Families and gift buyers want a toy that flies like a bird indoors, needs no piloting skill and survives clumsy landings. We need a flapping-wing toy parrot, thrown from the hand. It comes with a one-button remote and a lead for charging from a USB-A socket. The button starts and stops the wings. When a hand is held beneath the bird, it should climb away. Free circling flight is enough. The owner must be able to set the climb by hand, without tools, in repeatable steps.

The user is eight or older. Batteries must stay out of a child's reach, and the wings must not run during charging.

We are a toy factory with moulding, printing and assembly halls. Suppliers nearby offer stamping, turning, die casting, wire forming, blow moulding, sheet forming, cutting, sewing, electronics and standard hardware.

| Target | Value |
|---|---|
| Volume | 200,000 sets a year |
| Works cost, complete set | at most US$4.50 |
| Flying mass | at most 16 g |
| Span, widest in flight | at most 320 mm |
| Length, beak to tail | at most 300 mm |
| Wing drive | 1.9 W at 3.7 V nominal |
| Flight on one charge | 0.12 h (about 7 min) |
| Recharge, 5 V USB-A (plug shell 12 x 4.5 mm) | at most 2 h |
| Remote range | 4 m in a lit room |
| Hand response | 100 to 250 mm below the bird |
| Remote size | at most 60 x 40 x 15 mm |
| Landing | 20 falls from 2 m onto carpet, still flies |
| Use | dry, calm air, 5 to 35 °C |
| Safety | EN 71-1, EN IEC 62115, ASTM F963 |

## Design

## What 16 grams must lift

At the mass limit the bird weighs 0.157 N. Shared by four wings and acting about 80 mm out, that is 3.1 mN m per wing. I allow 7 mN m for each pair of wings on one rocker.

The 1.9 W budget suits a 6 x 15 mm brushed coreless motor: 0.5 A, 22,000 rpm and 0.35 mN m. Wings this size need some 15 to 20 beats a second, so the reduction must be near 22 to 1.

## Choosing the layout

| Choice | Taken | Rejected | Why |
|---|---|---|---|
| Wings | four, on two opposed rockers | two | Two wings go down together and heave the body. Here each rocker lifts one wing as it lowers another. |
| Reduction | two stages | one stage | With an 8-tooth pinion, module 0.3, one wheel would have 178 teeth and be 53 mm across, more than the 48 mm body depth. |
| Cranks | two, geared 1:1 | one crank, two rods | Two rods on one crank lean differently, so the sides fall out of step. |
| Body | flat 2 mm foam board | formed shell | Two flanks of 4,200 mm² in 0.25 mm styrene weigh 2.2 g. Foam at 0.1 g/cm³ weighs 0.8 g. |
| Command | infrared | radio | One infrared receiver reads both the remote and the light a hand reflects. A radio would still need a hand sensor. The cost aim decides this. |

## From motor to wingtip

An 8-tooth pinion drives a 40/9 cluster gear, which drives a 40-tooth crank gear: 5 x 4.44 = 22.2 to 1, or 16.5 beats a second. The second crank gear meshes with the first and turns against it.

The cranks have a 3.5 mm radius and stand 6 mm each side of centre, 20 mm under the wing pivot. Rods of 16.6 mm drive 11 mm rocker arms through 37.6°. The spars on one side open from 5° to 80° apart. The angle between rod and rocker stays between 75° and 123°, clear of locking.

| Axis | Needed | Available |
|---|---|---|
| Each crank, per half turn | 7 mN m x 0.656 rad = 4.6 mJ | 3.1 mN m x π = 9.8 mJ |
| Both cranks, running | 2.9 mN m mean | 0.35 x 22.2 x 0.8 = 6.2 mN m |

At stall the cranks get 12.4 mN m. With both rockers held alike, half of that at 3.5 mm is 1.8 N per rod, so I size for 2 N. A single held wing is worse and stays open below.

- **Pivot pin, 1.4 mm:** two rods pull 3.35 mm ahead of its seat. 4 N x 3.35 mm / 0.269 mm³ = 50 MPa, a fifth of the steel's yield of some 250 MPa.
- **Crank teeth:** 12.4 mN m / 6 mm = 2.1 N on a 1.5 mm face, about 15 MPa with a form factor of 0.3.
- **Spars, 0.8 mm carbon:** 9.8 N mm each at stall / 0.050 mm³ = 195 MPa. Steel of the same size would weigh five times as much.
- **Tip caps, 4 mm:** a bare 0.8 mm rod end can hurt an eye. A soft ball spreads a poke over (4 / 0.8)² = 25 times the area. At 0.05 g and 144 mm out, two caps ask up to 9 mN m of their rocker at the ends of the stroke, or 0.8 N at its rod. Spars, tapes and films, if they swing whole, add some 25 mN m, or 2.3 N. On top of the 2 N that makes about 130 MPa in the pivot pin, half its yield; fatigue at its knurl needs a long run.

All eight pivots of the wing linkage and gears are headed steel pins in plain plastic bores with 0.05 mm of play. Ball races would not fit the cost. Each pin bottoms in a blind seat, so its length and the seat's depth set the end play and nobody has to gauge it.

## Holding the gears in mesh

The frame is a 0.7 mm plate, too limp alone. Two beams 4.2 mm deep run from the cranks up towards the motor sleeve, and a third ties the cranks together. The motor is pressed into a 5.95 mm sleeve and a sprung barb closes behind it.

## Films that stay slack

Two polyester films, each spanning both sides, are taped to the spars and free at the trailing edge. At 23 microns both weigh about 1.4 g (44,000 mm² x 0.023 mm x 1.39 mg/mm³). Their roots hang on a hook 86 mm behind the pivot and close to its height, so the stroke does not pull them tight.

## Setting the climb

A square carbon tube carries the tail, so neither the film anchor nor the tail mount can roll. The tail hinges up from 5° to 25° in 4° clicks, six settings. A sprung leaf on the mount drops into notches on the tail holder, and flats end the travel. A plain friction hinge would be simpler but gives no repeatable steps.

## Pieces and how they are made

| Pieces | Material | Process | What it asks of the shape |
|---|---|---|---|
| Frame, cluster gear, rockers, film anchor, tail mount and holder, emitter sleeve | PA6 | injection moulding | draft; spar sockets open to front and rear in turn, so they need no slide |
| Pinion, crank gears, rods | acetal | injection moulding | gears pull straight from one half |
| Four tip caps | TPU | injection moulding | seam round the ball's widest circle |
| Eight pins | steel C10C, nickel plated | cold heading | plain head and shank |
| Films | PET, 23 microns | printed, laser cut | flat blank |
| Tapes, root patches | PET | die cutting | flat blank |
| Body, fin (2 mm), tail plane (1.2 mm), pads | foam | die cutting | slots, tabs and notches locate all but the pads |
| Cell cover | HIPS, 0.25 mm | vacuum forming | 4° walls |
| Remote shells, button | ABS | injection moulding | seam at the widest outline |
| Two circuit boards | FR4 | reflow soldering; connectors and emitters by hand | flat boards, with holes where pins, pegs or screws pass |

Bought in: motor, carbon rod and tube, cells, the coin cell's clip, connectors, switches, infrared parts, screws and the charge lead with its tie.

## Power, stopping and wires

A 75 mAh lithium pouch feeds a 32 x 14 mm board on the body's flank. The slide switch is rated at 50 mA, so it carries only the 35 mA of the electronics. A transistor switches the motor and is held off when the slide is off. The controller reads motor current and stops a stall; the charge input lifts the same signal, which keeps the wings still on the lead.

Two motor leads and three cell leads end in keyed plugs. No wire crosses a joint.

The remote holds a CR2025 cell behind two captive screws, as the toy standards expect. Its emitter gets 100 mA pulses from a capacitor.

## Building and servicing it

1. Press the pinion on the motor and the motor into the frame.
2. Pin the rods to the cranks. Fit gears and rockers on their pins, with both cranks held mirrored by pins through holes in the frame.
3. Join the rods to the rockers, then run the drive.
4. Glue in the boom with anchor and tail mount, then the body.
5. Fit board, cell, cover and plugs.
6. Hook and tape the lower film, then the upper one. Glue on the tip caps.
7. Screw on the tail.

The owner charges the bird, sets the tail and changes the remote's cell. The flight cell lies under a glued cover and is not an owner's spare.

## Check against the brief

| Target | Verdict |
|---|---|
| 200,000 a year | not shown; moulded, headed, formed or cut pieces suit it, but cavities, cycle times and assembly hours have to be worked out |
| Cost | not costed; infrared, plain bores and a single motor serve it, but the set must be priced against US$4.50 before release |
| Mass, 16 g | 12.5 g estimated, about 14.2 g with dense foam stock, which leaves 1.8 g for gear guard and heat cut-out; to be weighed |
| Span, 320 mm | met: 293 mm over the tip caps as the lower spars pass level |
| Length, 300 mm | met: 272 mm with the tail lowest |
| Drive, 1.9 W | met: 3.7 V x 0.5 A = 1.85 W |
| Flight, 0.12 h | 0.535 A x 0.12 h = 64 of 75 mAh; to be tested |
| Recharge, 2 h | 75 mAh / 66 mA = 1.1 h plus the taper; to be tested. Plug shell met: 12 x 4.5 mm |
| Free circling flight | not shown: the fin is straight, and only board and cell on the right flank bias the bird; the turn has to be worked out and the fin set to suit |
| Remote and hand ranges | to be tested; reception is weaker from the side |
| Remote size | met: 53 x 35 x 12 mm over its emitter |
| Climb set by hand in steps | six settings, no tool; holding force to be tested |
| Batteries out of reach | glued cover and captive screws; to be tested |
| Start and stop, climb from a hand, no flapping on charge | to be tested; they depend on controller programs still to be written |
| Falls, temperature | to be tested with the cures below in place |
| Safety standards | missed until the gears are closed in and the motor is guarded against heat; then to be tested |

The model still lacks the gear guard and the heat cut-out. Weak spots I must watch or must cure before release:

- The gears stand open, which saves mass but needs a finger test. A thin formed styrene guard must close them in, open only where the rods pass. Its shape has to be worked out: in front it has 1.5 mm between the heads of the rod pins and the foam, behind it must reach round a plate that ends 1.9 mm short of the crank gears on each side, and its openings must keep a finger out through the whole stroke.
- The tip caps hold by 4 mm of glued bore, some 10 mm² each. A child must not be able to pull them off, which needs a pull test, and the drive must be tested with the heavier tips.
- One held wing takes the whole stall: 12.4 mN m / 3.5 mm x 11 mm = 39 N mm. That is 780 MPa in its spar and 43 MPa in the rocker's 2.1 mm arm, about the yield of damp nylon, so the arm must be thicker.
- A jam near dead centre loads a rod beyond 2 N, and only the controller's stall stop limits it. The peak has to be worked out for rods, pins and seats. There is no fuse, since none separates 0.5 A from a 1.14 A stall in time. A lasting stall also overheats the motor, so it must get a heat cut-out that works even if program or transistor fails, proved with locked wings and in a full flight at 35 °C. Its trip point has to be worked out: flight heats the motor with 1.85 - 0.81 = 1.04 W, a stall on a full cell with 4.2 V x 1.14 A = 4.8 W, and the motor's temperature must first be measured in both.
- The pinion's bore stretches 0.05 / 0.75 = 6.7% on the shaft, more than press fits in acetal usually get. The bore must be opened and the knurl left to grip; then cracking and slip need a test.
- The tail click may lose half its strength in damp nylon. Its hold in flight has to be worked out at that strength, and the leaf thickened if it falls short.

design.py (build123d, millimetres) builds the pieces and their assembly, and ends with product, the parts list, where each made piece names the folder of its shop programs. Its other words: bodies: what moves as one, the first standing still; joins: how the copies of a body hold; joints: a tree, each at 0 in the pose drawn; holds_by: the pair that keeps a setting, or hand, or load; stops: copies that meet at the end of a range; loops: pins that close a linkage; couples: gears, screws, belts and cables; followers: pushed along until they touch; cables: drawn only; order: each copy with the way it comes from, and how far; show: about six seconds of the product at work; stands: false if it is held, hung or bolted down; beside: lies by the product; slings: cloth or cord fast to two bodies; in_place: wound, tied or threaded where it sits; limbs: a latch, tab or flap that bends as part of its piece; yearly: how many are made in a year; spec: the ratings, loads, sizes and flows of such a product; drives: what moves each axis; balances: it walks, flies, swims or balances. Part 1 of 2:

FILE: design.py
"""Four-wing flapping toy parrot, with its infrared fob and its USB charge lead."""

from math import acos, atan, atan2, cos, degrees, hypot, pi, radians, sin, sqrt, tan

from build123d import *


# The bird's frame has its origin on the wing pivot, between the rockers: x aft, y to the right wing, z up.
PIVOT_HEIGHT = 63.1
NOSE_UP = 9
DRAFT, BLEND = 0.6, 0.25

# Gears. Drive pieces are drawn looking forward: X to the right wing, Y up, Z aft.
MODULE = 0.3
PRESSURE_ANGLE = 20
PINION = (8, 0.45, 0.9, 0)  # teeth, profile shift, addendum, thinning for backlash
CLUSTER_WHEEL = (40, -0.45, 0.95, 0.035)
CLUSTER_PINION = (9, 0.45, 0.95, 0)
CRANK_WHEEL = (40, 0, 1, 0.035)
CENTRE_SHIFT = 0.4  # of the second stage, in modules
RATIO = CLUSTER_WHEEL[0] / PINION[0] * CRANK_WHEEL[0] / CLUSTER_PINION[0]
CRANK_FACE, CLUSTER_FACE, CLUSTER_PINION_FACE = 1.5, 1.2, 2.2
GEAR_WEB, CRANK_RIM_D, CRANK_HUB_D, CRANK_HUB_H, CRANK_BOSS_D = 0.8, 9.6, 2.7, 1, 2.7
CRANK_WINDOW_D, CRANK_WINDOW_R = 2.4, 3.1
CLUSTER_RIM_D, CLUSTER_WINDOW_D, CLUSTER_WINDOW_R = 9.2, 2, 3.3
PINION_FACE, PINION_AHEAD, PINION_BORE = 3.8, 1.8, 0.75  # its teeth run past both faces of the cluster wheel

# Pins: smooth where they run, knurled where they are pressed. Each bottoms in a blind seat, and that sets the end play
PIN_D, PIVOT_PIN_D, PIN_HEAD_RIM, PIN_HEAD_H = 1, 1.4, 0.4, 0.4
GEAR_PIN_L, ROD_PIN_L, PIVOT_PIN_L = 7, 3.5, 11
PIN_PRESS, PIN_PLAY, SEAT_FLOOR = 0.05, 0.05, 0.7
END_PLAY = 0.1  # at each face
SWEEP_GAP = 0.6  # between a rod and the head of the gear pin that it sweeps over
LEAD_IN = 0.3  # depth of the cone at each mouth and on each pin's point; it is half as wide

# Linkage: two mirrored cranks, each with a rod to one rocker. The rods run in the plane between the rockers
CRANK_DROP, CRANK_R = 20, 3.5
ROD_L, ROD_T, ROD_W, ROD_EYE_D = 16.6, 1, 1.5, 2.8
ROCKER_ARM, ROCKER_HUB_L, ROCKER_HUB_D, ROCKER_LUG_D, ROCKER_WEB = 11, 3.2, 3.3, 2.5, 0.8
STAGGER = 1.4  # of each rocker's spars from that plane
SOCKET_D, SOCKET_R, SOCKET_DEPTH = 2.1, 12.5, 7
GLUE_PLAY = 0.1
UPPER_DIHEDRAL, LOWER_DIHEDRAL = 20, 15  # with the wings closed
SPAR_D, SPAR_L = 0.8, 138
CAP_D, CAP_AHEAD, CAP_NECK_D, CAP_DEPTH = 4, 1, 2.2, 4  # a soft ball on each spar's tip; its slim neck clears the tape and the corner of the film

# Frame: two deep beams carry the pull of the rods to the motor's sleeve, and a third ties the cranks together
PLATE_T, BOSS_D, PIVOT_BOSS_D = 0.7, 2.3, 3
CLUSTER_BEARING = 60  # direction from the left crank
FRAME_LOBE_R, FRAME_TOP_R, MOTOR_LOBE_R = 1.7, 1.9, 4.2
BEAM_T, BEAM_H, BEAM_TOP = 0.8, 4.2, (3.2, -7.5)
TIE_BEAM_DROP, TIE_BEAM_GAP = 20.6, 0.3  # it passes under the cluster wheel, behind the crank gears
TIMING_D, TIMING_EAR_R = 1.2, 1.3  # a pin through each crank's outer window and this hole holds the cranks mirrored while they are fitted
FRAME_WINDOW_AT, FRAME_WINDOW_D = (3.1, -16.5), 1.8
SLEEVE_D, SLEEVE_L, SLEEVE_BORE, SHAFT_WINDOW_D = 7.4, 7.5, 5.95, 3.8
LATCH_T, LATCH_W, LATCH_PLAY = 1.1, 2.8, 0.2  # holds the motor in its sleeve
BARB_ROOT_R, BARB_TIP_R, BARB_W, BARB_L, BARB_LAND = 3.2, 2.55, 1.4, 1.8, 0.6
BOOM_W, BOOM_BORE, BOOM_L, BOOM_DROP = 1.4, 0.8, 93, 11.3  # square, so that it keys anchor and tail against roll
BOOM_SOCKET_W, BOOM_SOCKET_L = 2.8, 7
CHEEK_T, CHEEK_L, CHEEK_H = 0.7, 5, 5.5

# Coreless motor 6 x 15
MOTOR_D, MOTOR_L, MOTOR_SHAFT_D, MOTOR_SHAFT_L, MOTOR_NOSE_D = 6, 15, 0.8, 4.5, 2.2
MOTOR_RPM, MOTOR_TORQUE, MOTOR_STALL, GEAR_EFFICIENCY = 22000, 0.00035, 0.0007, 0.8  # loaded; N m
CRANK_TORQUE, CRANK_STALL = (round(torque * RATIO * GEAR_EFFICIENCY, 4) for torque in (MOTOR_TORQUE, MOTOR_STALL))

# Axes in the plane of the gears
CRANK_HALF = MODULE * CRANK_WHEEL[0] / 2
LEFT_CRANK, RIGHT_CRANK = Vector(-CRANK_HALF, -CRANK_DROP), Vector(CRANK_HALF, -CRANK_DROP)
FIRST_CENTRES = MODULE * (PINION[0] + CLUSTER_WHEEL[0]) / 2
SECOND_CENTRES = MODULE * ((CLUSTER_PINION[0] + CRANK_WHEEL[0]) / 2 + CENTRE_SHIFT)
CLUSTER = LEFT_CRANK + Vector(SECOND_CENTRES, 0).rotate(Axis.Z, CLUSTER_BEARING)
MOTOR = Vector(0, CLUSTER.Y + sqrt(FIRST_CENTRES**2 - CLUSTER.X**2))

# The stack along the axes, from the rockers aft
ROCKER_FRONT = -END_PLAY / 2 - ROCKER_HUB_L
ROD_FRONT = -ROD_T / 2
LUG_FACE = ROD_T / 2 + END_PLAY
CRANK_BOSS_H = CRANK_HUB_H + PIN_HEAD_H + SWEEP_GAP
GEAR_FRONT = LUG_FACE + CRANK_BOSS_H
WHEEL_FRONT = GEAR_FRONT + CLUSTER_PINION_FACE
PINION_FRONT = WHEEL_FRONT - PINION_AHEAD
PLATE_BACK = PINION_FRONT + MOTOR_SHAFT_L
PLATE_FRONT = PLATE_BACK - PLATE_T

# Wings: plan of one half, from the tip to the middle of the trailing edge
FILM_T, TAPE_T = 0.023, 0.05
WING_EDGE = [(2.8, 133), (15, 124), (35, 112), (60, 103), (82, 98), (95, 88), (98, 60), (95, 0)]
FILM_SETBACK = 1.7  # of the film's front edge behind its spar
WING_NOTCH = (11, 18)  # depth and half width, round the rockers
LOWER_ROOT = 1.5  # height of the middle of each film; so near the pivot's axis, it stays slack through the whole stroke
UPPER_ROOT = LOWER_ROOT + TAPE_T + FILM_T
DRAPE_ANGLE, DRAPE_R = 45, 15  # the film hangs from each spar and levels out along this diagonal
TAPE_FROM, TAPE_L, TAPE_LEG, TAPE_TUCK, TAPE_TUCK_R = 31, 108, 3.5, 45, 0.5
TAPE_R = SPAR_D / 2 + 0.02
ANCHOR_X, PATCH_D = 86, 8
HOOK_D, HOOK_L, HOOK_GAP, ROOT_EYE_D = 1.2, 3, 0.2, 1.6  # the hook points aft, further than the taped films can follow
TABLE_W, TABLE_L = 5, 1.4
ANCHOR_L, ANCHOR_KEY, POST_W, POST_T = 5, 1.2, 2.2, 0.9  # the key sits in a notch of the body

# Foam board: body in the bird's frame, tail and fin in the frame of the trim hinge
FOAM_T, FOAM_CORNER_R = 2, 1
TAIL_T = 1.2
HEAD_BACK, GEAR_SLOT_DROP = -2.5, 28
BODY_END = 97
BODY_EDGE = [(HEAD_BACK, -4), (-12, -3.7), (-21, -4.6), (-28, -6.5), (-33.5, -10), (-36, -16), (-33, -24.5), (-27, -29.5), (-21, -33),
             (-16.5, -37), (-11, -43), (-4, -47.5), (6, -50.5), (22, -52), (42, -51), (55, -49), (65, -49), (72, -46.5),
             (79, -40), (87, -32.5), (93.5, -25), (BODY_END, -18)]
TAIL_EDGE = [(5, 4), (29, 22), (49, 37), (79, 53.5), (111, 62), (122, 60.5), (129, 55), (131, 44), (131.5, 30), (130.5, 18), (125, 10.5), (117, 4.7)]
FIN_EDGE = [(5, 0), (9, 4.2), (26, 13.3), (49, 21.3), (70, 26.7), (79, 27.2), (87, 24.6), (93, 18.5), (96.3, 8)]
FIN_END, FIN_TAB_FROM, FIN_TAB_L = 97.5, 35, 45
TAIL_TOP = -3.5

# Tail trim: a leaf on the mount clicks into the notches of a sector on the holder
TRIM_X, TRIM, TRIM_MIN, TRIM_MAX, TRIM_STEP = 105, 9, 5, 25, 4
KNUCKLE_D, KNUCKLE_W = 4, 1.6
FORK_H, FORK_FLOOR, FORK_BACK, FORK_JAW, FORK_NUT = 4, 2.5, 1.2, 0.8, 2.8  # the screw draws the thin jaw onto the knuckle
TRIM_SCREW, TRIM_PILOT, TRIM_BORE = (1.4, 5, 2.7, 1.15), 1.1, 1.45  # thread, length, head and its height
SECTOR_R, NOTCH_DEPTH, NOTCH_FLOOR, NOTCH_FLANK = 11, 0.35, 0.1, 30
NOTCH_RAMP = 50  # raising the tail draws the nose into its notch, so the flank that it then climbs is flatter
CLICK_ANGLE, CLICK_PRESS, LEAF_GAP, LEAF_W, LEAF_ROOT_T, LEAF_TIP_T = 140, 0.08, 0.25, 2.8, 1.2, 0.7
MOUNT_L, STOP_FROM, STOP_TO, STOP_H = 15.5, 5, 7, 2.6  # the flat stops lie this far ahead of the hinge
BLADE_L, BLADE_W, BLADE_T, HOLDER_WEB, KEEL, TONGUE_L = 24, (4, 9), 0.65, 2.2, 3, 15  # the tongue lies in a slot of the tail plane

# Main board, on the right side of the body: X to the beak, Y up, Z out
BOARD_L, BOARD_W, BOARD_T, BOARD_CORNER_R, BOARD_AT = 32, 14, 0.6, 1.5, (34, -44.2)
PAD_L, PAD_W, PAD_T, PAD_PLACES = 12, 7, 1, [(-8.5, -1), (9, -1)]
LEAD_CLIP = 0.6  # leads stand so far out under the board
SWITCH_AT, SWITCH_BODY, SWITCH_LEVER, SWITCH_TRAVEL, SWITCH_PINS = (14.5, -0.5), (6.7, 2.8, 1.4), (1.3, 1.5, 1), 1.5, (-2.25, 0.75, 2.25)
JACK_AT, JACK_BODY, JACK_PINS, JACK_HOLE = (-12.5, 4.2), (7.5, 4.6, 4), (-1.5, 2.5), 0.9
RECEIVER_AT, RECEIVER_BODY = (-7.5, -6.4), (6.8, 2.2, 3.2)  # its lenses stand below the belly, in sight from both sides
CELL_SOCKET, MOTOR_SOCKET = ((-5, 4.9), 3), ((10, 4.9), 2)  # place and poles
POLE_PITCH, POLE_HOLE, HEADER_END, HEADER_W, HEADER_H, HEADER_WALL, HEADER_FLOOR = 1.25, 0.55, 1.5, 3.2, 4.2, 0.45, 1.4  # Molex PicoBlade
MATED_H, KEY_W = 5.4, 0.6
CELL_AT, CELL_L, CELL_W, CELL_T, CELL_GUARD_L = (33, -24.5), 22.5, 12, 5, 2.5
COVER_T, COVER_PLAY, COVER_DRAFT, COVER_R, COVER_FLANGE, COVER_TUNNEL = 0.25, 0.5, 4, 1.5, 1.8, (4.4, 4)  # the tunnel lets the leads out
COVER_CORNER_R = 2  # in plan, clear of the corners of the pouch
LED_D, LED_FLANGE_D, LED_H, LED_LEG, LED_LEG_L, LED_PITCH = 3, 3.8, 5.2, 0.5, 3.3, 2.54  # T-1 lamp
SHADE_D, SHADE_BORE, SHADE_L, SHADE_BACK, SHADE_TONGUE, SHADE_TOE = 5.2, 3.9, 5.8, 1.2, 3, 0.7
EMITTER_AT = (1, -BOARD_W / 2 - SHADE_BACK)
WIRE_D = 0.6

# Fob: origin under the button on the seam, X to the emitter
FOB_AT, FOB_TURN = (-95.5, 58.5), -5
FOB_FRONT, FOB_BACK, FOB_HALF_W, FOB_WALL = 17.5, 32.5, 17.5, 1.2
FOB_PLAN = [(1, 0), (0.87, 0.5), (0.5, 0.87), (0, 1), (-0.3, 0.9), (-0.6, 0.66), (-0.85, 0.36), (-0.97, 0.15), (-1, 0)]  # shares of front, back and half width
FOB_TOP = [(0, 0), (1.6, 0.3), (3.2, 1.3), (4.7, 3.1), (5.8, 5.4), (6.5, 7.8)]  # height over the seam, inset
FOB_BOTTOM = [(0, 0), (1.5, 0.25), (3, 1), (4.2, 2.2), (5, 3.5), (5.5, 4.9)]
LANYARD_X, LANYARD_D, LANYARD_TUBE_D = -27.5, 2, 4
BUTTON_D, BUTTON_PLAY, BUTTON_SUNK, BUTTON_R = 14.5, 0.25, 0.1, 0.4  # it lies under the crown of the shell, which takes a knock
BUTTON_FLANGE, BUTTON_FLANGE_T, BUTTON_STEM_D, BUTTON_LIFT = 0.8, 0.9, 2, 0.3  # free to lift, so that the shells never press the switch
SURROUND_R, SURROUND_TAIL_R, SURROUND_TAIL_X, SURROUND_DEPTH = 8.3, 5.5, -7.5, 0.2  # the egg-shaped panel round the button
LIP_T, LIP_H, LIP_PLAY = 1.1, 0.9, 0.1  # the bottom's lip stands inside the top's wall, all round
PEGS, PEG_D, PEG_L, PEG_PRESS, PEG_POST_D = [(9, -9), (9, 9)], 1.6, 1.5, 0.08, 3  # they keep board and button in the top when the fob is open
COIN_X, COIN_D, COIN_H, COIN_PLAY = -2.9, 20, 2.5, 0.4  # CR2025, 2.2 to 2.5 thick
FOB_SCREW, SCREW_NECK_D, SCREW_THREAD_L = (1.7, 7, 3.2, 1.4), 1.15, 3.4  # thread, length, head and its height
SCREW_KEEP_D, SCREW_KEEP_T = 1.4, 0.9  # the thread is driven through this web of the bottom, which then keeps the screw by its neck
SCREW_PILOT, SCREW_BORE, SCREW_SEAT, SCREW_WELL_D, SCREW_BOSS_D, SCREW_POST_D = 1.35, 2, -3.6, 3.6, 3.4, 5.6
SCREWS = [(COIN_X + s * (COIN_D / 2 + COIN_PLAY + SCREW_POST_D / 2), 0) for s in (-1, 1)]  # one at each end of the cell, which their posts stop
FOB_BOARD_T, FOB_BOARD_R, FOB_BOARD = 1, 2.5, [(14.3, 3.8), (10.2, 10.8), (2, 13.2), (-8.5, 13.2), (-20, 5)]
CLIP_T, CLIP_W, CLIP_FOOT, CLIP_R, CLIP_ARCH = 0.2, 11, 1.6, 0.4, 0.2
FINGER_L, FINGER_W, FINGER_Y, FINGER_TOE, FINGER_PRESS = 8, 4, 4, 0.8, 0.55  # two sprung fingers of the clip, on the thickest cell
TACT_W, TACT_H, TACT_BODY_H, TACT_BUTTON_D, TACT_SPAN, TACT_PITCH, TACT_TRAVEL = 6, 4.3, 3.5, 3.5, 9, 4.5, 0.25
FOB_LED_X = 15.2

# Charge lead
USB_AT, USB_TURN = (-143.6, 57.8), -69
USB_W, USB_H, USB_OUT, USB_WALL = 12, 4.5, 13, 0.3  # USB-A
HOUSING_W, HOUSING_H, HOUSING_L, HOUSING_TAPER, NECK_D, NECK_L = 16, 9, 21, 13, 7, 7
HOUSING_SEAM, GRIP_RIBS, GRIP_RIB_W, GRIP_RIB_PITCH = 0.3, 5, 1, 2.4
PLUG_AT, PLUG_TURN = (-103, 169), 7
PLUG_D, PLUG_L, GRIP_D, GRIP_L, RELIEF_D, RELIEF_L = 2, 10, 6, 14, 3.8, 4  # DC 2.0 x 0.6 barrel
GRIP_TAPER, RELIEF_SLOT, PLUG_TIP_L = 4, 0.7, 1.6
CORD_D = 1.6
TIE_AT, TIE_TURN, TIE_D, TIE_W, TIE_T, TIE_TAIL = (-159, 150), 8, 8.4, 2, 0.5, 6

BASE = (Align.CENTER, Align.CENTER, Align.MIN)
HANG = (Align.CENTER, Align.CENTER, Align.MAX)


def polar(r, angle):
    return Vector(r * cos(radians(angle)), r * sin(radians(angle)))


def bearing(v):
    return degrees(atan2(v.Y, v.X))


# With the wings closed, each crank lies in line with its rod
_reach, _centres = CRANK_R + ROD_L, RIGHT_CRANK.length
LUG_ANGLE = bearing(RIGHT_CRANK) + degrees(acos((_centres**2 + ROCKER_ARM**2 - _reach**2) / (2 * _centres * ROCKER_ARM)))
LUG = polar(ROCKER_ARM, LUG_ANGLE)
CRANK_ANGLE = bearing(LUG - RIGHT_CRANK)
CRANK_PIN = RIGHT_CRANK + polar(CRANK_R, CRANK_ANGLE)
SOCKET_ANGLES = (LOWER_DIHEDRAL, 180 - UPPER_DIHEDRAL)
BACK_LINE = -BOOM_DROP - BOOM_SOCKET_W / 2  # top edge of the body behind the head
BOOM_FROM = PLATE_BACK


def meshed(driver_turn, driver, driven, direction):
    """The turn of a gear that lies in that direction from its driver, tooth in gap."""
    return direction + 180 - (0.5 - (direction - driver_turn) * driver[0] / 360) * 360 / driven[0]


def teeth(count, shift, addendum, thinning, turn=0):
    """Involute spur gear with a tooth at the angle turn."""
    pitch = MODULE * count / 2
    base, tip, root = pitch * cos(radians(PRESSURE_ANGLE)), pitch + MODULE * (addendum + shift), pitch - MODULE * (1.25 - shift)
    involute = lambda r: tan(acos(base / r)) - acos(base / r)
    thick = MODULE * (pi / 2 + 2 * shift * tan(radians(PRESSURE_ANGLE))) - thinning
    half = lambda r: degrees(thick / (2 * pitch) + involute(pitch) - involute(max(r, base)))
    foot = max(base, root)
    radii = (foot, (foot + tip) / 2, tip)
    with BuildLine() as tooth:
        for side in (-1, 1):
            ThreePointArc(*[polar(r, side * half(r)) for r in radii])
            if foot > root:
                Line(polar(root, side * half(root)), polar(foot, side * half(root)))
        Line(polar(tip, -half(tip)), polar(tip, half(tip)))
        Line(polar(root, half(root)), polar(root, 360 / count - half(root)))
    with BuildSketch() as gear:
        make_face([edge.rotate(Axis.Z, turn + k * 360 / count) for k in range(count) for edge in tooth.edges()])
    return gear.sketch


def strip(start, heading, moves, thickness):
    """Section of a bent strip along its middle: a number is a straight, (radius, angle) a bend to the left."""
    at = Vector(*start)
    with BuildSketch() as section:
        with BuildLine():
            Line(at + polar(thickness / 2, heading + 90), at + polar(thickness / 2, heading - 90))
            for move in moves:
                if isinstance(move, tuple):
                    radius, angle = move
                    inward = heading + (90 if angle > 0 else -90)
                    centre = at + polar(radius, inward)
                    for r in (radius - thickness / 2, radius + thickness / 2):
                        ThreePointArc(*[centre - polar(r, inward + angle * share) for share in (0, 0.5, 1)])
                    at, heading = centre - polar(radius, inward + angle), heading + angle
                else:
                    for side in (90, -90):
                        edge = at + polar(thickness / 2, heading + side)
                        Line(edge, edge + polar(move, heading))
                    at += polar(move, heading)
            Line(at + polar(thickness / 2, heading + 90), at + polar(thickness / 2, heading - 90))
        make_face()
    return section.sketch


def bore(d, depth):
    """A hole from z = 0 down, with a lead-in at its mouth."""
    with BuildPart() as hole:
        Cylinder(d / 2, depth, align=HANG)
        Cone(d / 2, (d + LEAD_IN) / 2, LEAD_IN, align=HANG)
    return hole.part


def pin_seat(d, depth):
    """The blind hole for a pin of this diameter, from z = 0 down; it ends in the shape of the pin's point."""
    with BuildPart() as hole:
        add(bore(d - PIN_PRESS, depth - LEAD_IN + PIN_PRESS))
        with Locations((0, 0, -depth)):
            Cone((d - LEAD_IN) / 2, (d - PIN_PRESS) / 2, LEAD_IN - PIN_PRESS, align=BASE)
    return hole.part


def boom_seat(depth):
    """The square hole for the boom, from z = 0 down, with a lead-in."""
    w = BOOM_W + GLUE_PLAY
    with BuildPart() as hole:
        for z, side in ((0, w + LEAD_IN), (-LEAD_IN, w), (-depth, w)):
            with BuildSketch(Plane.XY.offset(z)):
                Rectangle(side, side)
        loft(ruled=True)
    return hole.part


def cheeks(top, bottom):
    """Section of two cheeks that take the body from below, with room for glue and a lead-in."""
    inner = (FOAM_T + GLUE_PLAY) / 2
    with BuildSketch() as pair:
        Polygon((inner, top), (inner, bottom + 2 * LEAD_IN), (inner + LEAD_IN, bottom), (inner + CHEEK_T, bottom), (inner + CHEEK_T, top), align=None)
        mirror(about=Plane.YZ)
    return pair.sketch


def beam(start, end):
    with BuildSketch() as section:
        with Locations(Location((start + end) / 2, bearing(end - start))):
            Rectangle((end - start).length, BEAM_T)
    return section.sketch


def post(d, height):
    """A drafted round from z = 0 up, d across at its foot."""
    with BuildPart() as cone:
        Cone(d / 2, d / 2 - height * tan(radians(DRAFT)), height, align=BASE)
    return cone.part


def rings(part, z, *diameters):
    """The full circles of these diameters at the height z."""
    return [e for e in part.edges().filter_by(GeomType.CIRCLE) if e.is_closed and abs(e.arc_center.Z - z) < 0.01 and any(abs(2 * e.radius - d) < 0.01 for d in diameters)]


def facing_forward(at, z):
    return Location((at.X, at.Y, z), (180, 0, 0))


def tapping_screw(d, length, head_d, head_h):
    with BuildPart() as screw:
        Cylinder(head_d / 2, head_h, align=BASE)
        fillet(screw.edges().group_by(Axis.Z)[-1], 0.4 * head_h)
        Cylinder(d / 2, length, align=HANG)
        chamfer(screw.edges().group_by(Axis.Z)[0], d / 3)
        with Locations((0, 0, head_h)):
            for turn in (0, 90):
                Box(d, d / 4, 0.6 * head_h, align=HANG, rotation=(0, 0, turn), mode=Mode.SUBTRACT)
    return screw.part


# ---------------------------------------------------------------- drive

LATCH_FACE = PLATE_BACK + MOTOR_L + LATCH_PLAY


def latch_window():
    """The way of the blade that moulds the face of the barb."""
    with BuildPart() as window:
        for z in (PLATE_FRONT, LATCH_FACE):
            draft = (LATCH_FACE - z) * tan(radians(DRAFT))
            with BuildSketch(Plane((0, MOTOR.Y, z))):
                Rectangle(BARB_ROOT_R + draft, BARB_W + 2 * draft, align=(Align.MIN, Align.CENTER))
        loft()
    return window.part


# Where each axle stands: its place, its diameter and that of its boss, the underside of its head, its length, and the hub that runs on it
AXLES = [(Vector(0, 0), PIVOT_PIN_D, PIVOT_BOSS_D, ROCKER_FRONT - END_PLAY, PIVOT_PIN_L, -2 * ROCKER_FRONT),
         (CLUSTER, PIN_D, BOSS_D, GEAR_FRONT - END_PLAY, GEAR_PIN_L, CLUSTER_PINION_FACE + CLUSTER_FACE),
         *[(crank, PIN_D, BOSS_D, GEAR_FRONT - CRANK_HUB_H - END_PLAY, GEAR_PIN_L, CRANK_HUB_H + CRANK_FACE) for crank in (LEFT_CRANK, RIGHT_CRANK)]]
TIMING_X = CRANK_HALF + CRANK_WINDOW_R


def axle_seats():
    return [facing_forward(at, head + hub + 2 * END_PLAY) * pin_seat(d, length - hub - 2 * END_PLAY) for at, d, _, head, length, hub in AXLES]


def make_frame():
    lobes = [(Vector(0, 0), FRAME_TOP_R), (MOTOR, MOTOR_LOBE_R), (LEFT_CRANK, FRAME_LOBE_R), (RIGHT_CRANK, FRAME_LOBE_R)]
    tops = [Vector(s * BEAM_TOP[0], BEAM_TOP[1]) for s in (-1, 1)]
    with BuildPart() as frame:
        with BuildSketch(Plane.XY.offset(PLATE_FRONT)):
            for centre, r in lobes:
                with Locations(centre):
                    Circle(r)
            side = [Vector(FRAME_TOP_R - BLEND, 0), tops[1] + Vector(BEAM_T, 0), RIGHT_CRANK + Vector(BEAM_T, 0), RIGHT_CRANK - Vector(0, TIMING_EAR_R)]
            Polygon(*[(p.X, p.Y) for p in side[::-1]], *[(-p.X, p.Y) for p in side], align=None)
            with Locations((0, -CRANK_DROP)):
                SlotCenterToCenter(2 * TIMING_X, 2 * TIMING_EAR_R)
                with GridLocations(2 * TIMING_X, 0, 2, 1):
                    Circle(TIMING_D / 2, mode=Mode.SUBTRACT)
            with Locations(FRAME_WINDOW_AT, (-FRAME_WINDOW_AT[0], FRAME_WINDOW_AT[1])):
                Circle(FRAME_WINDOW_D / 2, mode=Mode.SUBTRACT)
        extrude(amount=PLATE_T)
        for at, _, d, head, _, hub in AXLES:
            with Locations(facing_forward(at, PLATE_FRONT)):
                add(post(d, PLATE_FRONT - head - hub - 2 * END_PLAY))
        fillet(rings(frame, PLATE_FRONT, PIVOT_BOSS_D), BLEND)
        with BuildSketch(Plane.XY.offset(PLATE_FRONT)):
            add(beam(Vector(-CRANK_HALF, -TIE_BEAM_DROP), Vector(CRANK_HALF, -TIE_BEAM_DROP)))
        extrude(amount=PLATE_FRONT - GEAR_FRONT - CRANK_FACE - TIE_BEAM_GAP, dir=(0, 0, -1), taper=DRAFT)
        for at, _, d, head, length, _ in AXLES:
            with Locations((at.X, at.Y, PLATE_BACK)):
                add(post(d, head + length + SEAT_FLOOR - PLATE_BACK))
        for start, end in ((LEFT_CRANK, tops[0]), (RIGHT_CRANK, tops[1]), (Vector(0, 0), MOTOR)):
            with BuildSketch(Plane.XY.offset(PLATE_BACK)):
                add(beam(start, end))
            extrude(amount=BEAM_H, taper=DRAFT)
        with BuildSketch(Plane.XY.offset(PLATE_BACK)):  # the cluster's axle leans with the left beam
            add(beam(CLUSTER, (LEFT_CRANK + tops[0]) / 2))
        extrude(amount=BEAM_H / 2, taper=DRAFT)
        with Locations((0, MOTOR.Y, PLATE_BACK)):
            add(post(SLEEVE_D, SLEEVE_L))
        with BuildSketch(Plane((0, -BOOM_DROP, PLATE_BACK))):
            Rectangle(BOOM_SOCKET_W, BOOM_SOCKET_W)
        extrude(amount=BOOM_SOCKET_L, taper=DRAFT)
        with BuildSketch(Plane.XY.offset(PLATE_BACK)):
            add(cheeks(-BOOM_DROP, BACK_LINE - CHEEK_H))
        extrude(amount=CHEEK_L, dir=(0, 0, 1), taper=DRAFT)
        add(axle_seats(), mode=Mode.SUBTRACT)
        with Locations((0, MOTOR.Y, PLATE_BACK + SLEEVE_L)):
            add(bore(SLEEVE_BORE, SLEEVE_L), mode=Mode.SUBTRACT)
            Hole(SHAFT_WINDOW_D / 2, SLEEVE_L + PLATE_T)
        with Locations((0, -BOOM_DROP, PLATE_BACK + BOOM_SOCKET_L)):
            add(boom_seat(BOOM_SOCKET_L), mode=Mode.SUBTRACT)
        with BuildSketch(Plane(((MOTOR_D + LATCH_T) / 2, MOTOR.Y, PLATE_BACK))):
            Rectangle(LATCH_T, LATCH_W)
        extrude(amount=LATCH_FACE + BARB_L - PLATE_BACK, taper=DRAFT)
        with BuildSketch(Plane((0, MOTOR.Y, LATCH_FACE), x_dir=(1, 0, 0), z_dir=(0, -1, 0))):
            Polygon((BARB_ROOT_R, 0), (BARB_ROOT_R, BARB_L), (BARB_TIP_R, BARB_LAND), (BARB_TIP_R, 0), align=None)
        extrude(amount=BARB_W / 2, both=True)
        add(latch_window(), mode=Mode.SUBTRACT)
    return frame.part


def make_motor_can():
    with BuildPart() as can:
        Cylinder(MOTOR_D / 2, MOTOR_L, align=HANG)
        fillet(can.edges().group_by(Axis.Z)[-1], 0.4)
        Cylinder(MOTOR_NOSE_D / 2, 0.5, align=BASE)
        with Locations((0, 0, -MOTOR_L)):
            Cylinder(MOTOR_D / 2 - 0.5, 0.4, align=BASE, mode=Mode.SUBTRACT)  # the rear cap lies inside the rim
        with Locations((0, 0, 0.5)):
            Hole(MOTOR_SHAFT_D / 2 + 0.03, MOTOR_L - 1.5)
    return can.part


def make_motor_shaft():
    with BuildPart() as shaft:
        with Locations((0, 0, MOTOR_SHAFT_L)):
            Cylinder(MOTOR_SHAFT_D / 2, MOTOR_SHAFT_L + MOTOR_L - 3, align=HANG)
        chamfer(shaft.edges().group_by(Axis.Z)[-1], 0.1)
    return shaft.part


def make_pinion():
    with BuildPart() as pinion:
        extrude(teeth(*PINION), PINION_FACE)
        with Locations((0, 0, PINION_FACE)):
            add(bore(PINION_BORE, PINION_FACE), mode=Mode.SUBTRACT)
    return pinion.part


def make_cluster_gear():
    with BuildPart() as gear:
        with BuildSketch(Plane.XY.offset(CLUSTER_PINION_FACE)):
            add(teeth(*CLUSTER_WHEEL))
        extrude(amount=CLUSTER_FACE)
        with Locations((0, 0, CLUSTER_PINION_FACE)):
            Cylinder(CLUSTER_RIM_D / 2, CLUSTER_FACE - GEAR_WEB, align=BASE, mode=Mode.SUBTRACT)
        fillet(rings(gear, CLUSTER_PINION_FACE + CLUSTER_FACE - GEAR_WEB, CLUSTER_RIM_D), BLEND)
        extrude(teeth(*CLUSTER_PINION), CLUSTER_PINION_FACE + CLUSTER_FACE - GEAR_WEB)
        with PolarLocations(CLUSTER_WINDOW_R, 4, 45):
            Cylinder(CLUSTER_WINDOW_D / 2, CLUSTER_PINION_FACE + CLUSTER_FACE, align=BASE, mode=Mode.SUBTRACT)
        with Locations(facing_forward(Vector(), 0)):
            add(bore(PIN_D + PIN_PLAY, CLUSTER_PINION_FACE + CLUSTER_FACE), mode=Mode.SUBTRACT)
    return gear.part


CRANK_PHASE = 90 / CRANK_WHEEL[0]  # a quarter pitch from crank to tooth: two like gears mesh with their cranks mirrored
ROD_PIN_SEAT = ROD_PIN_L - ROD_T - 2 * END_PLAY


def make_crank_gear():
    with BuildPart() as gear:
        extrude(teeth(*CRANK_WHEEL, CRANK_PHASE), CRANK_FACE)
        Cylinder(CRANK_RIM_D / 2, CRANK_FACE - GEAR_WEB, align=BASE, mode=Mode.SUBTRACT)
        with Locations((0, 0, -CRANK_HUB_H)):
            Cylinder(CRANK_HUB_D / 2, CRANK_HUB_H + CRANK_FACE, align=BASE)
        fillet(rings(gear, CRANK_FACE - GEAR_WEB, CRANK_RIM_D, CRANK_HUB_D), BLEND)
        with Locations((CRANK_R, 0, -CRANK_BOSS_H)):
            Cylinder(CRANK_BOSS_D / 2, CRANK_BOSS_H + CRANK_FACE, align=BASE)
        with Locations(*[polar(CRANK_WINDOW_R, angle) for angle in (CRANK_ANGLE, 180, -CRANK_ANGLE)]):  # with the wings closed, one window lies over the timing hole
            Cylinder(CRANK_WINDOW_D / 2, CRANK_FACE, align=BASE, mode=Mode.SUBTRACT)
        with Locations(facing_forward(Vector(), -CRANK_HUB_H)):
            add(bore(PIN_D + PIN_PLAY, CRANK_HUB_H + CRANK_FACE), mode=Mode.SUBTRACT)
        with Locations(facing_forward(Vector(CRANK_R, 0), -CRANK_BOSS_H)):
            add(pin_seat(PIN_D, ROD_PIN_SEAT), mode=Mode.SUBTRACT)
    return gear.part


def make_rod():
    with BuildPart() as rod:
        with BuildSketch() as plan:
            Rectangle(ROD_L, ROD_W, align=(Align.MIN, Align.CENTER))
            with Locations((0, 0), (ROD_L, 0)):
                Circle(ROD_EYE_D / 2)
            fillet([v for v in plan.vertices() if abs(abs(v.Y) - ROD_W / 2) < 0.01], ROD_W)
        extrude(amount=ROD_T)
        with Locations(*[facing_forward(Vector(x, 0), 0) for x in (0, ROD_L)]):
            add(bore(PIN_D + PIN_PLAY, ROD_T), mode=Mode.SUBTRACT)
    return rod.part


def socket_mouth(angle):
    """At the mouth of a spar socket, z pointing out along the spar."""
    return Plane(polar(SOCKET_R, angle), x_dir=(0, 0, 1), z_dir=polar(1, angle))


def socket_windows(way):
    """A socket is three short channels in line, open to the front (way -1) and the rear in turn, so that it moulds without a slide."""
    d, step, windows = SPAR_D + GLUE_PLAY, SOCKET_DEPTH / 3, []
    for angle in SOCKET_ANGLES:
        for k in (0, 2) if way > 0 else (1,):
            with BuildPart() as window:
                with BuildSketch(socket_mouth(angle).offset(-k * step)):
                    SlotCenterPoint((way * SOCKET_D / 2, 0), (0, 0), d)
                extrude(amount=-step)
                if k == 0:
                    for depth, width in ((0, d + LEAD_IN), (LEAD_IN, d)):
                        with BuildSketch(socket_mouth(angle).offset(-depth)):
                            SlotCenterPoint((way * SOCKET_D / 2, 0), (0, 0), width)
                    loft()
            windows.append(window.part)
    return windows


def lug_seat():
    return Pos(LUG.X, LUG.Y, STAGGER - LUG_FACE) * pin_seat(PIN_D, ROD_PIN_SEAT)


def make_rocker():
    """A beam with the lower spar of one side and the upper spar of the other. Turned over, it is the rear rocker."""
    hub_front = STAGGER + ROCKER_FRONT
    with BuildPart() as rocker:
        with Locations((0, 0, hub_front)):
            Cylinder(ROCKER_HUB_D / 2, ROCKER_HUB_L, align=BASE)
        for angle in SOCKET_ANGLES:
            with Locations(socket_mouth(angle)):
                Cylinder(SOCKET_D / 2, SOCKET_R, align=HANG)
        with BuildSketch():
            Polygon((0, 0), (0, -ROCKER_HUB_D / 3), LUG - Vector(0, ROCKER_LUG_D / 3), polar(ROCKER_ARM, LOWER_DIHEDRAL), align=None)
        extrude(amount=ROCKER_WEB / 2, both=True)
        with Locations((LUG.X, LUG.Y, STAGGER - LUG_FACE)):
            Cylinder(ROCKER_LUG_D / 2, ROD_PIN_SEAT + SEAT_FLOOR, align=HANG)
        with Locations(facing_forward(Vector(), hub_front)):
            add(bore(PIVOT_PIN_D + PIN_PLAY, ROCKER_HUB_L), mode=Mode.SUBTRACT)
        add([lug_seat(), *socket_windows(1), *socket_windows(-1)], mode=Mode.SUBTRACT)
    return rocker.part


def pin_profile(d, length):
    """Radius and height; the head bears on z = 0 and the shank points to +z."""
    head, shank, edge = d / 2 + PIN_HEAD_RIM, d / 2, LEAD_IN / 2
    return [(0, -PIN_HEAD_H), (head - edge, -PIN_HEAD_H), (head, edge - PIN_HEAD_H), (head, 0), (shank, 0), (shank, length - LEAD_IN), (shank - edge, length), (0, length)]


def headed_pin(d, length):
    with BuildPart() as pin:
        with BuildSketch(Plane.XZ):
            Polygon(*pin_profile(d, length), align=None)
        revolve(axis=Axis.Z)
    return pin.part


def make_gear_pin():
    return headed_pin(PIN_D, GEAR_PIN_L)


def make_rod_pin():
    return headed_pin(PIN_D, ROD_PIN_L)


def make_pivot_pin():
    return headed_pin(PIVOT_PIN_D, PIVOT_PIN_L)


# ---------------------------------------------------------------- wings

def make_spar():
    with BuildPart() as spar:
        Cylinder(SPAR_D / 2, SPAR_L, align=BASE)
        chamfer(spar.edges().filter_by(GeomType.CIRCLE), SPAR_D / 8)
    return spar.part


def make_tip_cap():
    """Origin on the spar's tip, z outward."""
    with BuildPart() as cap:
        with Locations((0, 0, CAP_AHEAD)):
            Sphere(CAP_D / 2)
        with Locations(facing_forward(Vector(), 0)):
            add(post(CAP_NECK_D, CAP_DEPTH))
        with Locations(facing_forward(Vector(), -CAP_DEPTH)):
            add(bore(SPAR_D + GLUE_PLAY, CAP_DEPTH), mode=Mode.SUBTRACT)
    return cap.part


def make_boom():
    with BuildPart() as boom:
        with BuildSketch():
            RectangleRounded(BOOM_W, BOOM_W, BOOM_W / 14)
            Circle(BOOM_BORE / 2, mode=Mode.SUBTRACT)
        extrude(amount=BOOM_L)
    return boom.part


# Dihedral, height of the middle, and x of the left and of the right spar
UPPER_WING = (UPPER_DIHEDRAL, UPPER_ROOT, {-1: -STAGGER, 1: STAGGER})
LOWER_WING = (LOWER_DIHEDRAL, LOWER_ROOT, {-1: STAGGER, 1: -STAGGER})


def drape(wing, side):
    """How one half of a film lies: a point of the crease between middle and outer panel, the way across it, its angle, and the outer panel's normal."""
    dihedral, root, spar_x = wing
    across = Vector(-sin(radians(DRAPE_ANGLE)), side * cos(radians(DRAPE_ANGLE)), 0)
    fold = atan(tan(radians(dihedral)) / cos(radians(DRAPE_ANGLE)))
    normal = Vector(0, 0, cos(fold)) - across * sin(fold)
    crease = Vector(spar_x[side], 0, root) + across * ((root * cos(fold) - TAPE_R) / sin(fold))
    return crease, across, degrees(fold), normal


def wing_plan(wing, side):
    spread = side * cos(radians(wing[0])) / cos(radians(UPPER_DIHEDRAL))
    lead, (depth, half) = wing[2][side] + FILM_SETBACK, WING_NOTCH
    edge = [(lead, WING_EDGE[0][1] * spread), *[(x, y * spread) for x, y in WING_EDGE[1:]]]
    with BuildSketch() as plan:
        with BuildLine():
            Spline(*edge, tangents=[(1, -0.35 * side), (0, -side)])
            Polyline(edge[-1], (depth, 0))
            Spline((depth, 0), (lead, side * half), tangents=[(0, side), (-1, side)])
            Line((lead, side * half), edge[0])
        make_face()
    return plan.sketch


def wing_half(wing, side):
    crease, across, fold, _ = drape(wing, side)
    radius, reach = DRAPE_R + FILM_T / 2, SPAR_L
    section = strip((-reach - DRAPE_R * tan(radians(fold / 2)), -FILM_T / 2), 0, [reach, (radius, fold), reach], FILM_T)
    with BuildPart() as half:
        with BuildSketch(Plane(crease, x_dir=across, z_dir=across.cross(Vector(0, 0, 1)))):
            add(section)
        extrude(amount=2 * reach, both=True)
        extrude(wing_plan(wing, side), reach, both=True, mode=Mode.INTERSECT)
    return half.part


def wing_film(wing):
    with BuildPart() as film:
        add([wing_half(wing, side) for side in (-1, 1)])
        with Locations((ANCHOR_X, 0, wing[1])):
            Cylinder(ROOT_EYE_D / 2, 2 * TAPE_T, mode=Mode.SUBTRACT)
    return film.part


def make_upper_film():
    return wing_film(UPPER_WING)


def make_lower_film():
    return wing_film(LOWER_WING)


def tape_moves():
    """Over the film, round the spar, and back under the film."""
    wrap, tuck, slope = TAPE_R + TAPE_T / 2, TAPE_TUCK_R + TAPE_T / 2, radians(TAPE_TUCK)
    rise = (2 * TAPE_R - FILM_T - (wrap + tuck) * (1 - cos(slope))) / sin(slope)
    return [TAPE_LEG, (wrap, 180 + TAPE_TUCK), rise, (tuck, -TAPE_TUCK), TAPE_LEG - (wrap + tuck) * sin(slope) - rise * cos(slope)]


def make_spar_tape():
    with BuildPart() as tape:
        extrude(strip((TAPE_LEG, TAPE_R + TAPE_T / 2), 180, tape_moves(), TAPE_T), TAPE_L / 2, both=True)
    return tape.part


def make_root_patch():
    """Stuck under a film, it doubles the rim of the eye."""
    with BuildPart() as patch:
        with BuildSketch():
            Circle(PATCH_D / 2)
            Circle(ROOT_EYE_D / 2, mode=Mode.SUBTRACT)
        extrude(amount=TAPE_T)
    return patch.part


TABLE_TOP = LOWER_ROOT - FILM_T - TAPE_T


def make_wing_anchor():
    """Origin on the boom. Both films hang on its hook, over the table; its cheeks hold the rear of the body."""
    table, floor, wide = BOOM_DROP + TABLE_TOP, BACK_LINE + BOOM_DROP - ANCHOR_KEY, FOAM_T + GLUE_PLAY + 2 * CHEEK_T
    knee = BOOM_DROP + UPPER_ROOT + HOOK_GAP + HOOK_D / 2
    with BuildPart() as anchor:
        with BuildSketch():
            RectangleRounded(BOOM_SOCKET_W, BOOM_SOCKET_W, 2 * BLEND)
            with Locations((0, floor)):
                Rectangle(BOOM_SOCKET_W, -floor, align=(Align.CENTER, Align.MIN))
            add(cheeks(floor + CHEEK_T, BACK_LINE + BOOM_DROP - CHEEK_H))
        extrude(amount=ANCHOR_L / 2, both=True)
        with BuildSketch(Plane.ZY):
            Polygon((-ANCHOR_L / 2, 0), (ANCHOR_L / 2, 0), (TABLE_L / 2, table), (-TABLE_L / 2, table), align=None)
        extrude(amount=CHEEK_T / 2, both=True)
        with BuildSketch():
            Polygon((-wide / 2, floor), (wide / 2, floor), (wide / 2, BOOM_SOCKET_W), (POST_W / 2, table), (-POST_W / 2, table), (-wide / 2, BOOM_SOCKET_W), align=None)
        extrude(amount=POST_T / 2, both=True)
        with Locations((0, table)):
            Box(TABLE_W, CHEEK_T, TABLE_L, align=(Align.CENTER, Align.MAX, Align.CENTER))
        with Locations(Plane((0, table, 0), z_dir=(0, 1, 0))):
            Cylinder(HOOK_D / 2, knee - table, align=BASE)
        with BuildSketch(Plane.XZ.offset(-knee)):
            SlotCenterPoint((0, HOOK_L / 2 - HOOK_D / 4), (0, 0), HOOK_D)
            split(bisect_by=Plane.YZ)
        revolve(axis=Axis((0, knee, 0), (0, 0, 1)))
        with Locations((0, 0, ANCHOR_L / 2)):
            add(boom_seat(ANCHOR_L), mode=Mode.SUBTRACT)
    return anchor.part


# ---------------------------------------------------------------- body and tail

def corners(sketch, points):
    return [v for v in sketch.vertices() if any(hypot(v.X - x, v.Y - y) < 0.01 for x, y in points)]


def make_body():
    slot = [(PLATE_BACK, BACK_LINE), (PLATE_BACK, -GEAR_SLOT_DROP), (HEAD_BACK, -GEAR_SLOT_DROP), BODY_EDGE[0]]
    with BuildPart() as body:
        with BuildSketch() as profile:
            with BuildLine():
                Spline(*BODY_EDGE, (BODY_END, BACK_LINE))
                Polyline((BODY_END, BACK_LINE), *slot)
            make_face()
            fillet(corners(profile, [*slot, (BODY_END, BACK_LINE)]), FOAM_CORNER_R)
            with Locations((ANCHOR_X, BACK_LINE)):
                Rectangle(ANCHOR_L + GLUE_PLAY, 2 * ANCHOR_KEY, mode=Mode.SUBTRACT)
        extrude(amount=FOAM_T)
    return body.part


def make_tail_plane():
    left = [(x, -y) for x, y in TAIL_EDGE]
    with BuildPart() as tail:
        with BuildSketch() as plan:
            with BuildLine():
                Spline(*TAIL_EDGE)
                Spline(*left)
                Line(TAIL_EDGE[0], left[0])
                Line(TAIL_EDGE[-1], left[-1])
            make_face()
            fillet(plan.vertices(), 2 * FOAM_CORNER_R)
            with Locations((FIN_TAB_FROM, 0)):
                Rectangle(FIN_TAB_L, FOAM_T, align=(Align.MIN, Align.CENTER), mode=Mode.SUBTRACT)
            with Locations((TAIL_EDGE[0][0], 0)):
                Rectangle(TONGUE_L, KNUCKLE_W, align=(Align.MIN, Align.CENTER), mode=Mode.SUBTRACT)
        extrude(amount=TAIL_T)
    return tail.part


def make_fin():
    nose, heel = (FIN_EDGE[0][0] - 1, TAIL_TOP), (FIN_END, TAIL_TOP)
    with BuildPart() as fin:
        with BuildSketch() as profile:
            with BuildLine():
                Spline(nose, *FIN_EDGE, heel)
                Line(heel, nose)
            make_face()
            with Locations((FIN_TAB_FROM, TAIL_TOP)):
                Rectangle(FIN_TAB_L, TAIL_T, align=(Align.MIN, Align.MAX))
            fillet(corners(profile, [nose, heel, (FIN_TAB_FROM, TAIL_TOP - TAIL_T), (FIN_TAB_FROM + FIN_TAB_L, TAIL_TOP - TAIL_T)]), FOAM_CORNER_R)
        extrude(amount=FOAM_T)
    return fin.part


BOOM_END = BOOM_FROM + BOOM_L - TRIM_X
FORK_GAP = KNUCKLE_W + END_PLAY
FORK_LEFT, FORK_RIGHT = FORK_GAP / 2 + FORK_JAW, -FORK_GAP / 2 - FORK_NUT
LEAF_L = ((SECTOR_R + LEAF_GAP) * sin(radians(CLICK_ANGLE)) - BOOM_SOCKET_W / 2) / -cos(radians(CLICK_ANGLE))


def turned(points, angle):
    return [tuple(Vector(*p).rotate(Axis.Z, angle))[:2] for p in points]


def wedge(tip, back, ramp=NOTCH_FLANK):
    """The outline of a notch or of the leaf's nose, between two radii along X."""
    raising, lowering = (NOTCH_FLOOR / 2 + (back - tip) * tan(radians(flank)) for flank in (ramp, NOTCH_FLANK))
    return [(back, -raising), (tip, -NOTCH_FLOOR / 2), (tip, NOTCH_FLOOR / 2), (back, lowering)]


def mount_seat():
    return Plane((-MOUNT_L, 0, 0), x_dir=(0, 1, 0), z_dir=(-1, 0, 0)) * boom_seat(MOUNT_L + BOOM_END)


def make_tail_mount():
    """Origin on the trim hinge, X aft along the boom, Y up. The nose of the leaf is drawn as moulded, a little into its notch."""
    half, face, back = BOOM_SOCKET_W / 2, SECTOR_R + LEAF_GAP, -FORK_FLOOR - FORK_BACK
    nose = wedge(SECTOR_R - NOTCH_DEPTH - CLICK_PRESS, face)
    with BuildPart() as mount:
        with BuildSketch(Plane.XY.offset(FORK_RIGHT)):
            Circle(FORK_H / 2)
            Polygon((back, -half), (-FORK_FLOOR, -half), polar(FORK_H / 2, -110), polar(FORK_H / 2, 110), (-FORK_FLOOR, half), (back, half), align=None)
        extrude(amount=FORK_LEFT - FORK_RIGHT)
        with Locations((-FORK_FLOOR, 0)):
            Box(2 * FORK_H, 2 * FORK_H, FORK_GAP, align=(Align.MIN, Align.CENTER, Align.CENTER), mode=Mode.SUBTRACT)
        with BuildSketch():
            with Locations((back, 0)):
                Rectangle(MOUNT_L + back, BOOM_SOCKET_W, align=(Align.MAX, Align.CENTER))
            with Locations((-STOP_TO, 0)):
                Rectangle(STOP_TO - STOP_FROM, STOP_H, align=Align.MIN)
            leaf = turned([(face + LEAF_TIP_T, nose[0][1]), *nose, (face, LEAF_L)], CLICK_ANGLE)
            Polygon(*[*leaf, (leaf[-1][0] + LEAF_ROOT_T / cos(radians(CLICK_ANGLE)), half)][::-1], align=None)
        extrude(amount=LEAF_W / 2, both=True)
        add(mount_seat(), mode=Mode.SUBTRACT)
        with Locations((0, 0, FORK_LEFT)):
            Hole(TRIM_BORE / 2, FORK_JAW)
            Hole(TRIM_PILOT / 2, FORK_LEFT - FORK_RIGHT)
    return mount.part


def make_trim_screw():
    return tapping_screw(*TRIM_SCREW)


def make_tail_holder():
    """Origin on the trim hinge, X aft along the tail. Fully up, its sector lies flat on the mount's pad; fully down, its horn lies flat under the mount."""
    nose, under, half = TAIL_EDGE[0][0] - 1, TAIL_TOP - TAIL_T, BOOM_SOCKET_W / 2
    heel, tongue_end = nose - HOLDER_WEB, TAIL_EDGE[0][0] + TONGUE_L
    sole = turned([(-sqrt(SECTOR_R**2 - STOP_H**2), STOP_H), (-FORK_FLOOR, STOP_H), (-half, half)], -TRIM_MAX)
    horn = turned([(-half, -half), (-STOP_TO, -half), (-STOP_TO, -half - BLADE_T)], -TRIM_MIN)
    crest = polar(SECTOR_R, CLICK_ANGLE - TRIM_MAX - TRIM_STEP)
    with BuildPart() as holder:
        with BuildSketch():
            Circle(KNUCKLE_D / 2)
            with BuildLine():
                Polyline(*sole, (0, 0), polar(KNUCKLE_D / 2, 50), crest)
                RadiusArc(crest, sole[0], -SECTOR_R)
            make_face()
            for trim in range(TRIM_MIN, TRIM_MAX + 1, TRIM_STEP):
                Polygon(*turned(wedge(SECTOR_R - NOTCH_DEPTH, SECTOR_R, NOTCH_RAMP)[::-1], CLICK_ANGLE - trim), align=None, mode=Mode.SUBTRACT)
            Polygon((0, 0), *horn, (heel, under - BLADE_T - KEEL), (tongue_end, under - BLADE_T - KEEL / 6), (tongue_end, TAIL_TOP - LEAD_IN), (nose, TAIL_TOP - LEAD_IN),
                    (nose, TAIL_TOP / 2), polar(KNUCKLE_D / 2, 40), align=None)
        extrude(amount=KNUCKLE_W / 2, both=True)
        with BuildSketch(Plane((0, under - BLADE_T / 2, 0), x_dir=(1, 0, 0), z_dir=(0, 1, 0))):
            Polygon((heel, -BLADE_W[0] / 2), (heel + BLADE_L, -BLADE_W[1] / 2), (heel + BLADE_L, BLADE_W[1] / 2), (heel, BLADE_W[0] / 2), align=None)
        extrude(amount=BLADE_T / 2, both=True)
        with Locations((0, 0, KNUCKLE_W / 2)):
            add(bore(TRIM_BORE, KNUCKLE_W), mode=Mode.SUBTRACT)
    return holder.part


# ---------------------------------------------------------------- electrics

JACK_HOLES = [(JACK_AT[0] + x, JACK_AT[1]) for x in JACK_PINS]

def poles(socket):
    (x, y), count = socket
    return [(x + (k - (count - 1) / 2) * POLE_PITCH, y) for k in range(count)]


def make_main_board():
    with BuildPart() as board:
        with BuildSketch():
            RectangleRounded(BOARD_L, BOARD_W, BOARD_CORNER_R)
            for places, d in ((JACK_HOLES, JACK_HOLE), (poles(CELL_SOCKET) + poles(MOTOR_SOCKET), POLE_HOLE)):
                with Locations(*places):
                    Circle(d / 2, mode=Mode.SUBTRACT)
        extrude(amount=BOARD_T)
    return board.part


def make_foam_pad():
    with BuildPart() as pad:
        with BuildSketch():
            RectangleRounded(PAD_L, PAD_W, FOAM_CORNER_R)
        extrude(amount=PAD_T)
    return pad.part


def make_switch_body():
    """The lever slides along X and points to -Y, over the edge of the board."""
    length, width, height = SWITCH_BODY
    with BuildPart() as body:
        Box(*SWITCH_BODY, align=BASE)
        with Locations((0, -width / 2, height / 2)):
            Box(SWITCH_LEVER[0] + SWITCH_TRAVEL + 0.2, 2, SWITCH_LEVER[2] + 0.1, mode=Mode.SUBTRACT)
        with Locations(*[(x, width / 2) for x in SWITCH_PINS]):
            Box(0.4, 2, 0.15, align=BASE)
        with Locations((0, 0), (0, width / 2 - 0.3)):
            Box(length + 1, 0.6, 0.15, align=BASE)  # solder tabs of the steel frame
    return body.part


def make_switch_lever():
    with BuildPart() as lever:
        with Locations((-SWITCH_TRAVEL / 2, 0.95 - SWITCH_BODY[1] / 2, SWITCH_BODY[2] / 2)):
            Box(SWITCH_LEVER[0], SWITCH_LEVER[1] + 0.95, SWITCH_LEVER[2], align=(Align.CENTER, Align.MAX, Align.CENTER))
    return lever.part


def header(count):
    """Its pins go through the board; the slot in one wall takes the plug's rib."""
    length = (count - 1) * POLE_PITCH + 2 * HEADER_END
    with BuildPart() as socket:
        Box(length, HEADER_W, HEADER_H, align=BASE)
        with Locations((0, 0, HEADER_FLOOR)):
            Box(length - 2 * HEADER_WALL, HEADER_W - 2 * HEADER_WALL, HEADER_H, align=BASE, mode=Mode.SUBTRACT)
            Box(KEY_W + END_PLAY, HEADER_W, HEADER_H, align=(Align.CENTER, Align.MIN, Align.MIN), mode=Mode.SUBTRACT)
        with GridLocations(POLE_PITCH, 0, count, 1):
            Box(0.32, 0.32, BOARD_T + LEAD_CLIP, align=HANG)
    return socket.part


def housing(count):
    length = (count - 1) * POLE_PITCH + 2 * HEADER_END
    with BuildPart() as plug:
        with Locations((0, 0, MATED_H)):
            Box(length - 2 * HEADER_WALL, HEADER_W - 2 * HEADER_WALL, MATED_H - HEADER_FLOOR, align=HANG)
            Box(KEY_W, HEADER_W / 2, MATED_H - HEADER_FLOOR, align=(Align.CENTER, Align.MIN, Align.MAX))
            Box(length, HEADER_W - 2 * HEADER_WALL, HEADER_WALL, align=HANG)
        chamfer(plug.edges().group_by(Axis.Z)[0], LEAD_IN / 2)
    return plug.part


def make_cell_socket():
    return header(CELL_SOCKET[1])


def make_cell_plug():
    return housing(CELL_SOCKET[1])


def make_motor_socket():
    return header(MOTOR_SOCKET[1])


def make_motor_plug():
    return housing(MOTOR_SOCKET[1])


def make_charge_jack():
    length, _, height = JACK_BODY
    with BuildPart() as jack:
        Box(*JACK_BODY, align=BASE)
        chamfer(jack.edges().filter_by(Axis.X).group_by(Axis.Z)[-1], 0.6)
        with Locations(Location((-length / 2, 0, height / 2), (0, -90, 0))):
            add(bore(PLUG_D + 0.1, length - 1), mode=Mode.SUBTRACT)  # for a DC 2.0 x 0.6 barrel plug
            with Locations((0, 0, -1)):
                Cylinder(0.25, length - 1.5, align=HANG)
        with Locations(*[(x, 0) for x in JACK_PINS]):
            Box(0.3, 0.7, BOARD_T + LEAD_CLIP, align=HANG)
    return jack.part


def make_receiver():
    length, width, height = RECEIVER_BODY
    with BuildPart() as receiver:
        Box(*RECEIVER_BODY, align=BASE)
        with Locations(*[(x, -width / 2 + 0.3, height / 2) for x in (-length / 4, length / 4)]):
            Sphere(1.2)  # lenses
    return receiver.part


def make_emitter():
    with BuildPart() as lamp:
        Cylinder(LED_D / 2, LED_H, align=BASE)
        fillet(lamp.edges().group_by(Axis.Z)[-1], LED_D / 2 - 0.05)
        Cylinder(LED_FLANGE_D / 2, 1, align=BASE)
        with GridLocations(LED_PITCH, 0, 2, 1):
            Box(LED_LEG, LED_LEG, LED_LEG_L, align=HANG)
    return lamp.part


def make_emitter_sleeve():
    """Origin under the lamp's flange, Z down, Y to the right. The closed back keeps the beam off the receiver.
    Its tongue is glued between board and body and its toe lies under the belly, so a landing does not reach the lamp's legs."""
    board = -LED_LEG / 2 - BOARD_T
    flank = board - PAD_T
    with BuildPart() as sleeve:
        with Locations((0, 0, -SHADE_BACK)):
            add(post(SHADE_D, SHADE_BACK + SHADE_L))
        with BuildSketch(Plane.XY.offset(-SHADE_TOE)):
            with Locations((0, flank - FOAM_T)):
                RectangleRounded(SHADE_BORE, FOAM_T - flank, 2 * BLEND, align=(Align.CENTER, Align.MIN))
        extrude(amount=2 * SHADE_TOE)
        with Locations((0, flank, -SHADE_TOE)):
            Box(SHADE_D, SHADE_D, SHADE_BACK, align=(Align.CENTER, Align.MAX, Align.MAX), mode=Mode.SUBTRACT)
        with Locations((0, flank, -SHADE_BACK)):
            Box(LED_D, PAD_T - GLUE_PLAY / 2, SHADE_TONGUE, align=(Align.CENTER, Align.MIN, Align.MAX))
        with Locations((0, 0, SHADE_L)):
            add(bore(SHADE_BORE, SHADE_L), mode=Mode.SUBTRACT)
        with GridLocations(LED_PITCH, 0, 2, 1):
            Box(LED_LEG + GLUE_PLAY, LED_LEG + GLUE_PLAY, SHADE_BACK, align=HANG, mode=Mode.SUBTRACT)
    return sleeve.part


def make_cell():
    with BuildPart() as cell:
        with Locations((-CELL_GUARD_L / 2, 0)):
            Box(CELL_L - CELL_GUARD_L, CELL_W, CELL_T, align=BASE)
        fillet(cell.edges().filter_by(Axis.X), 0.3 * CELL_T)
        fillet(cell.faces().sort_by(Axis.X)[0].edges(), 0.1 * CELL_T)
    return cell.part
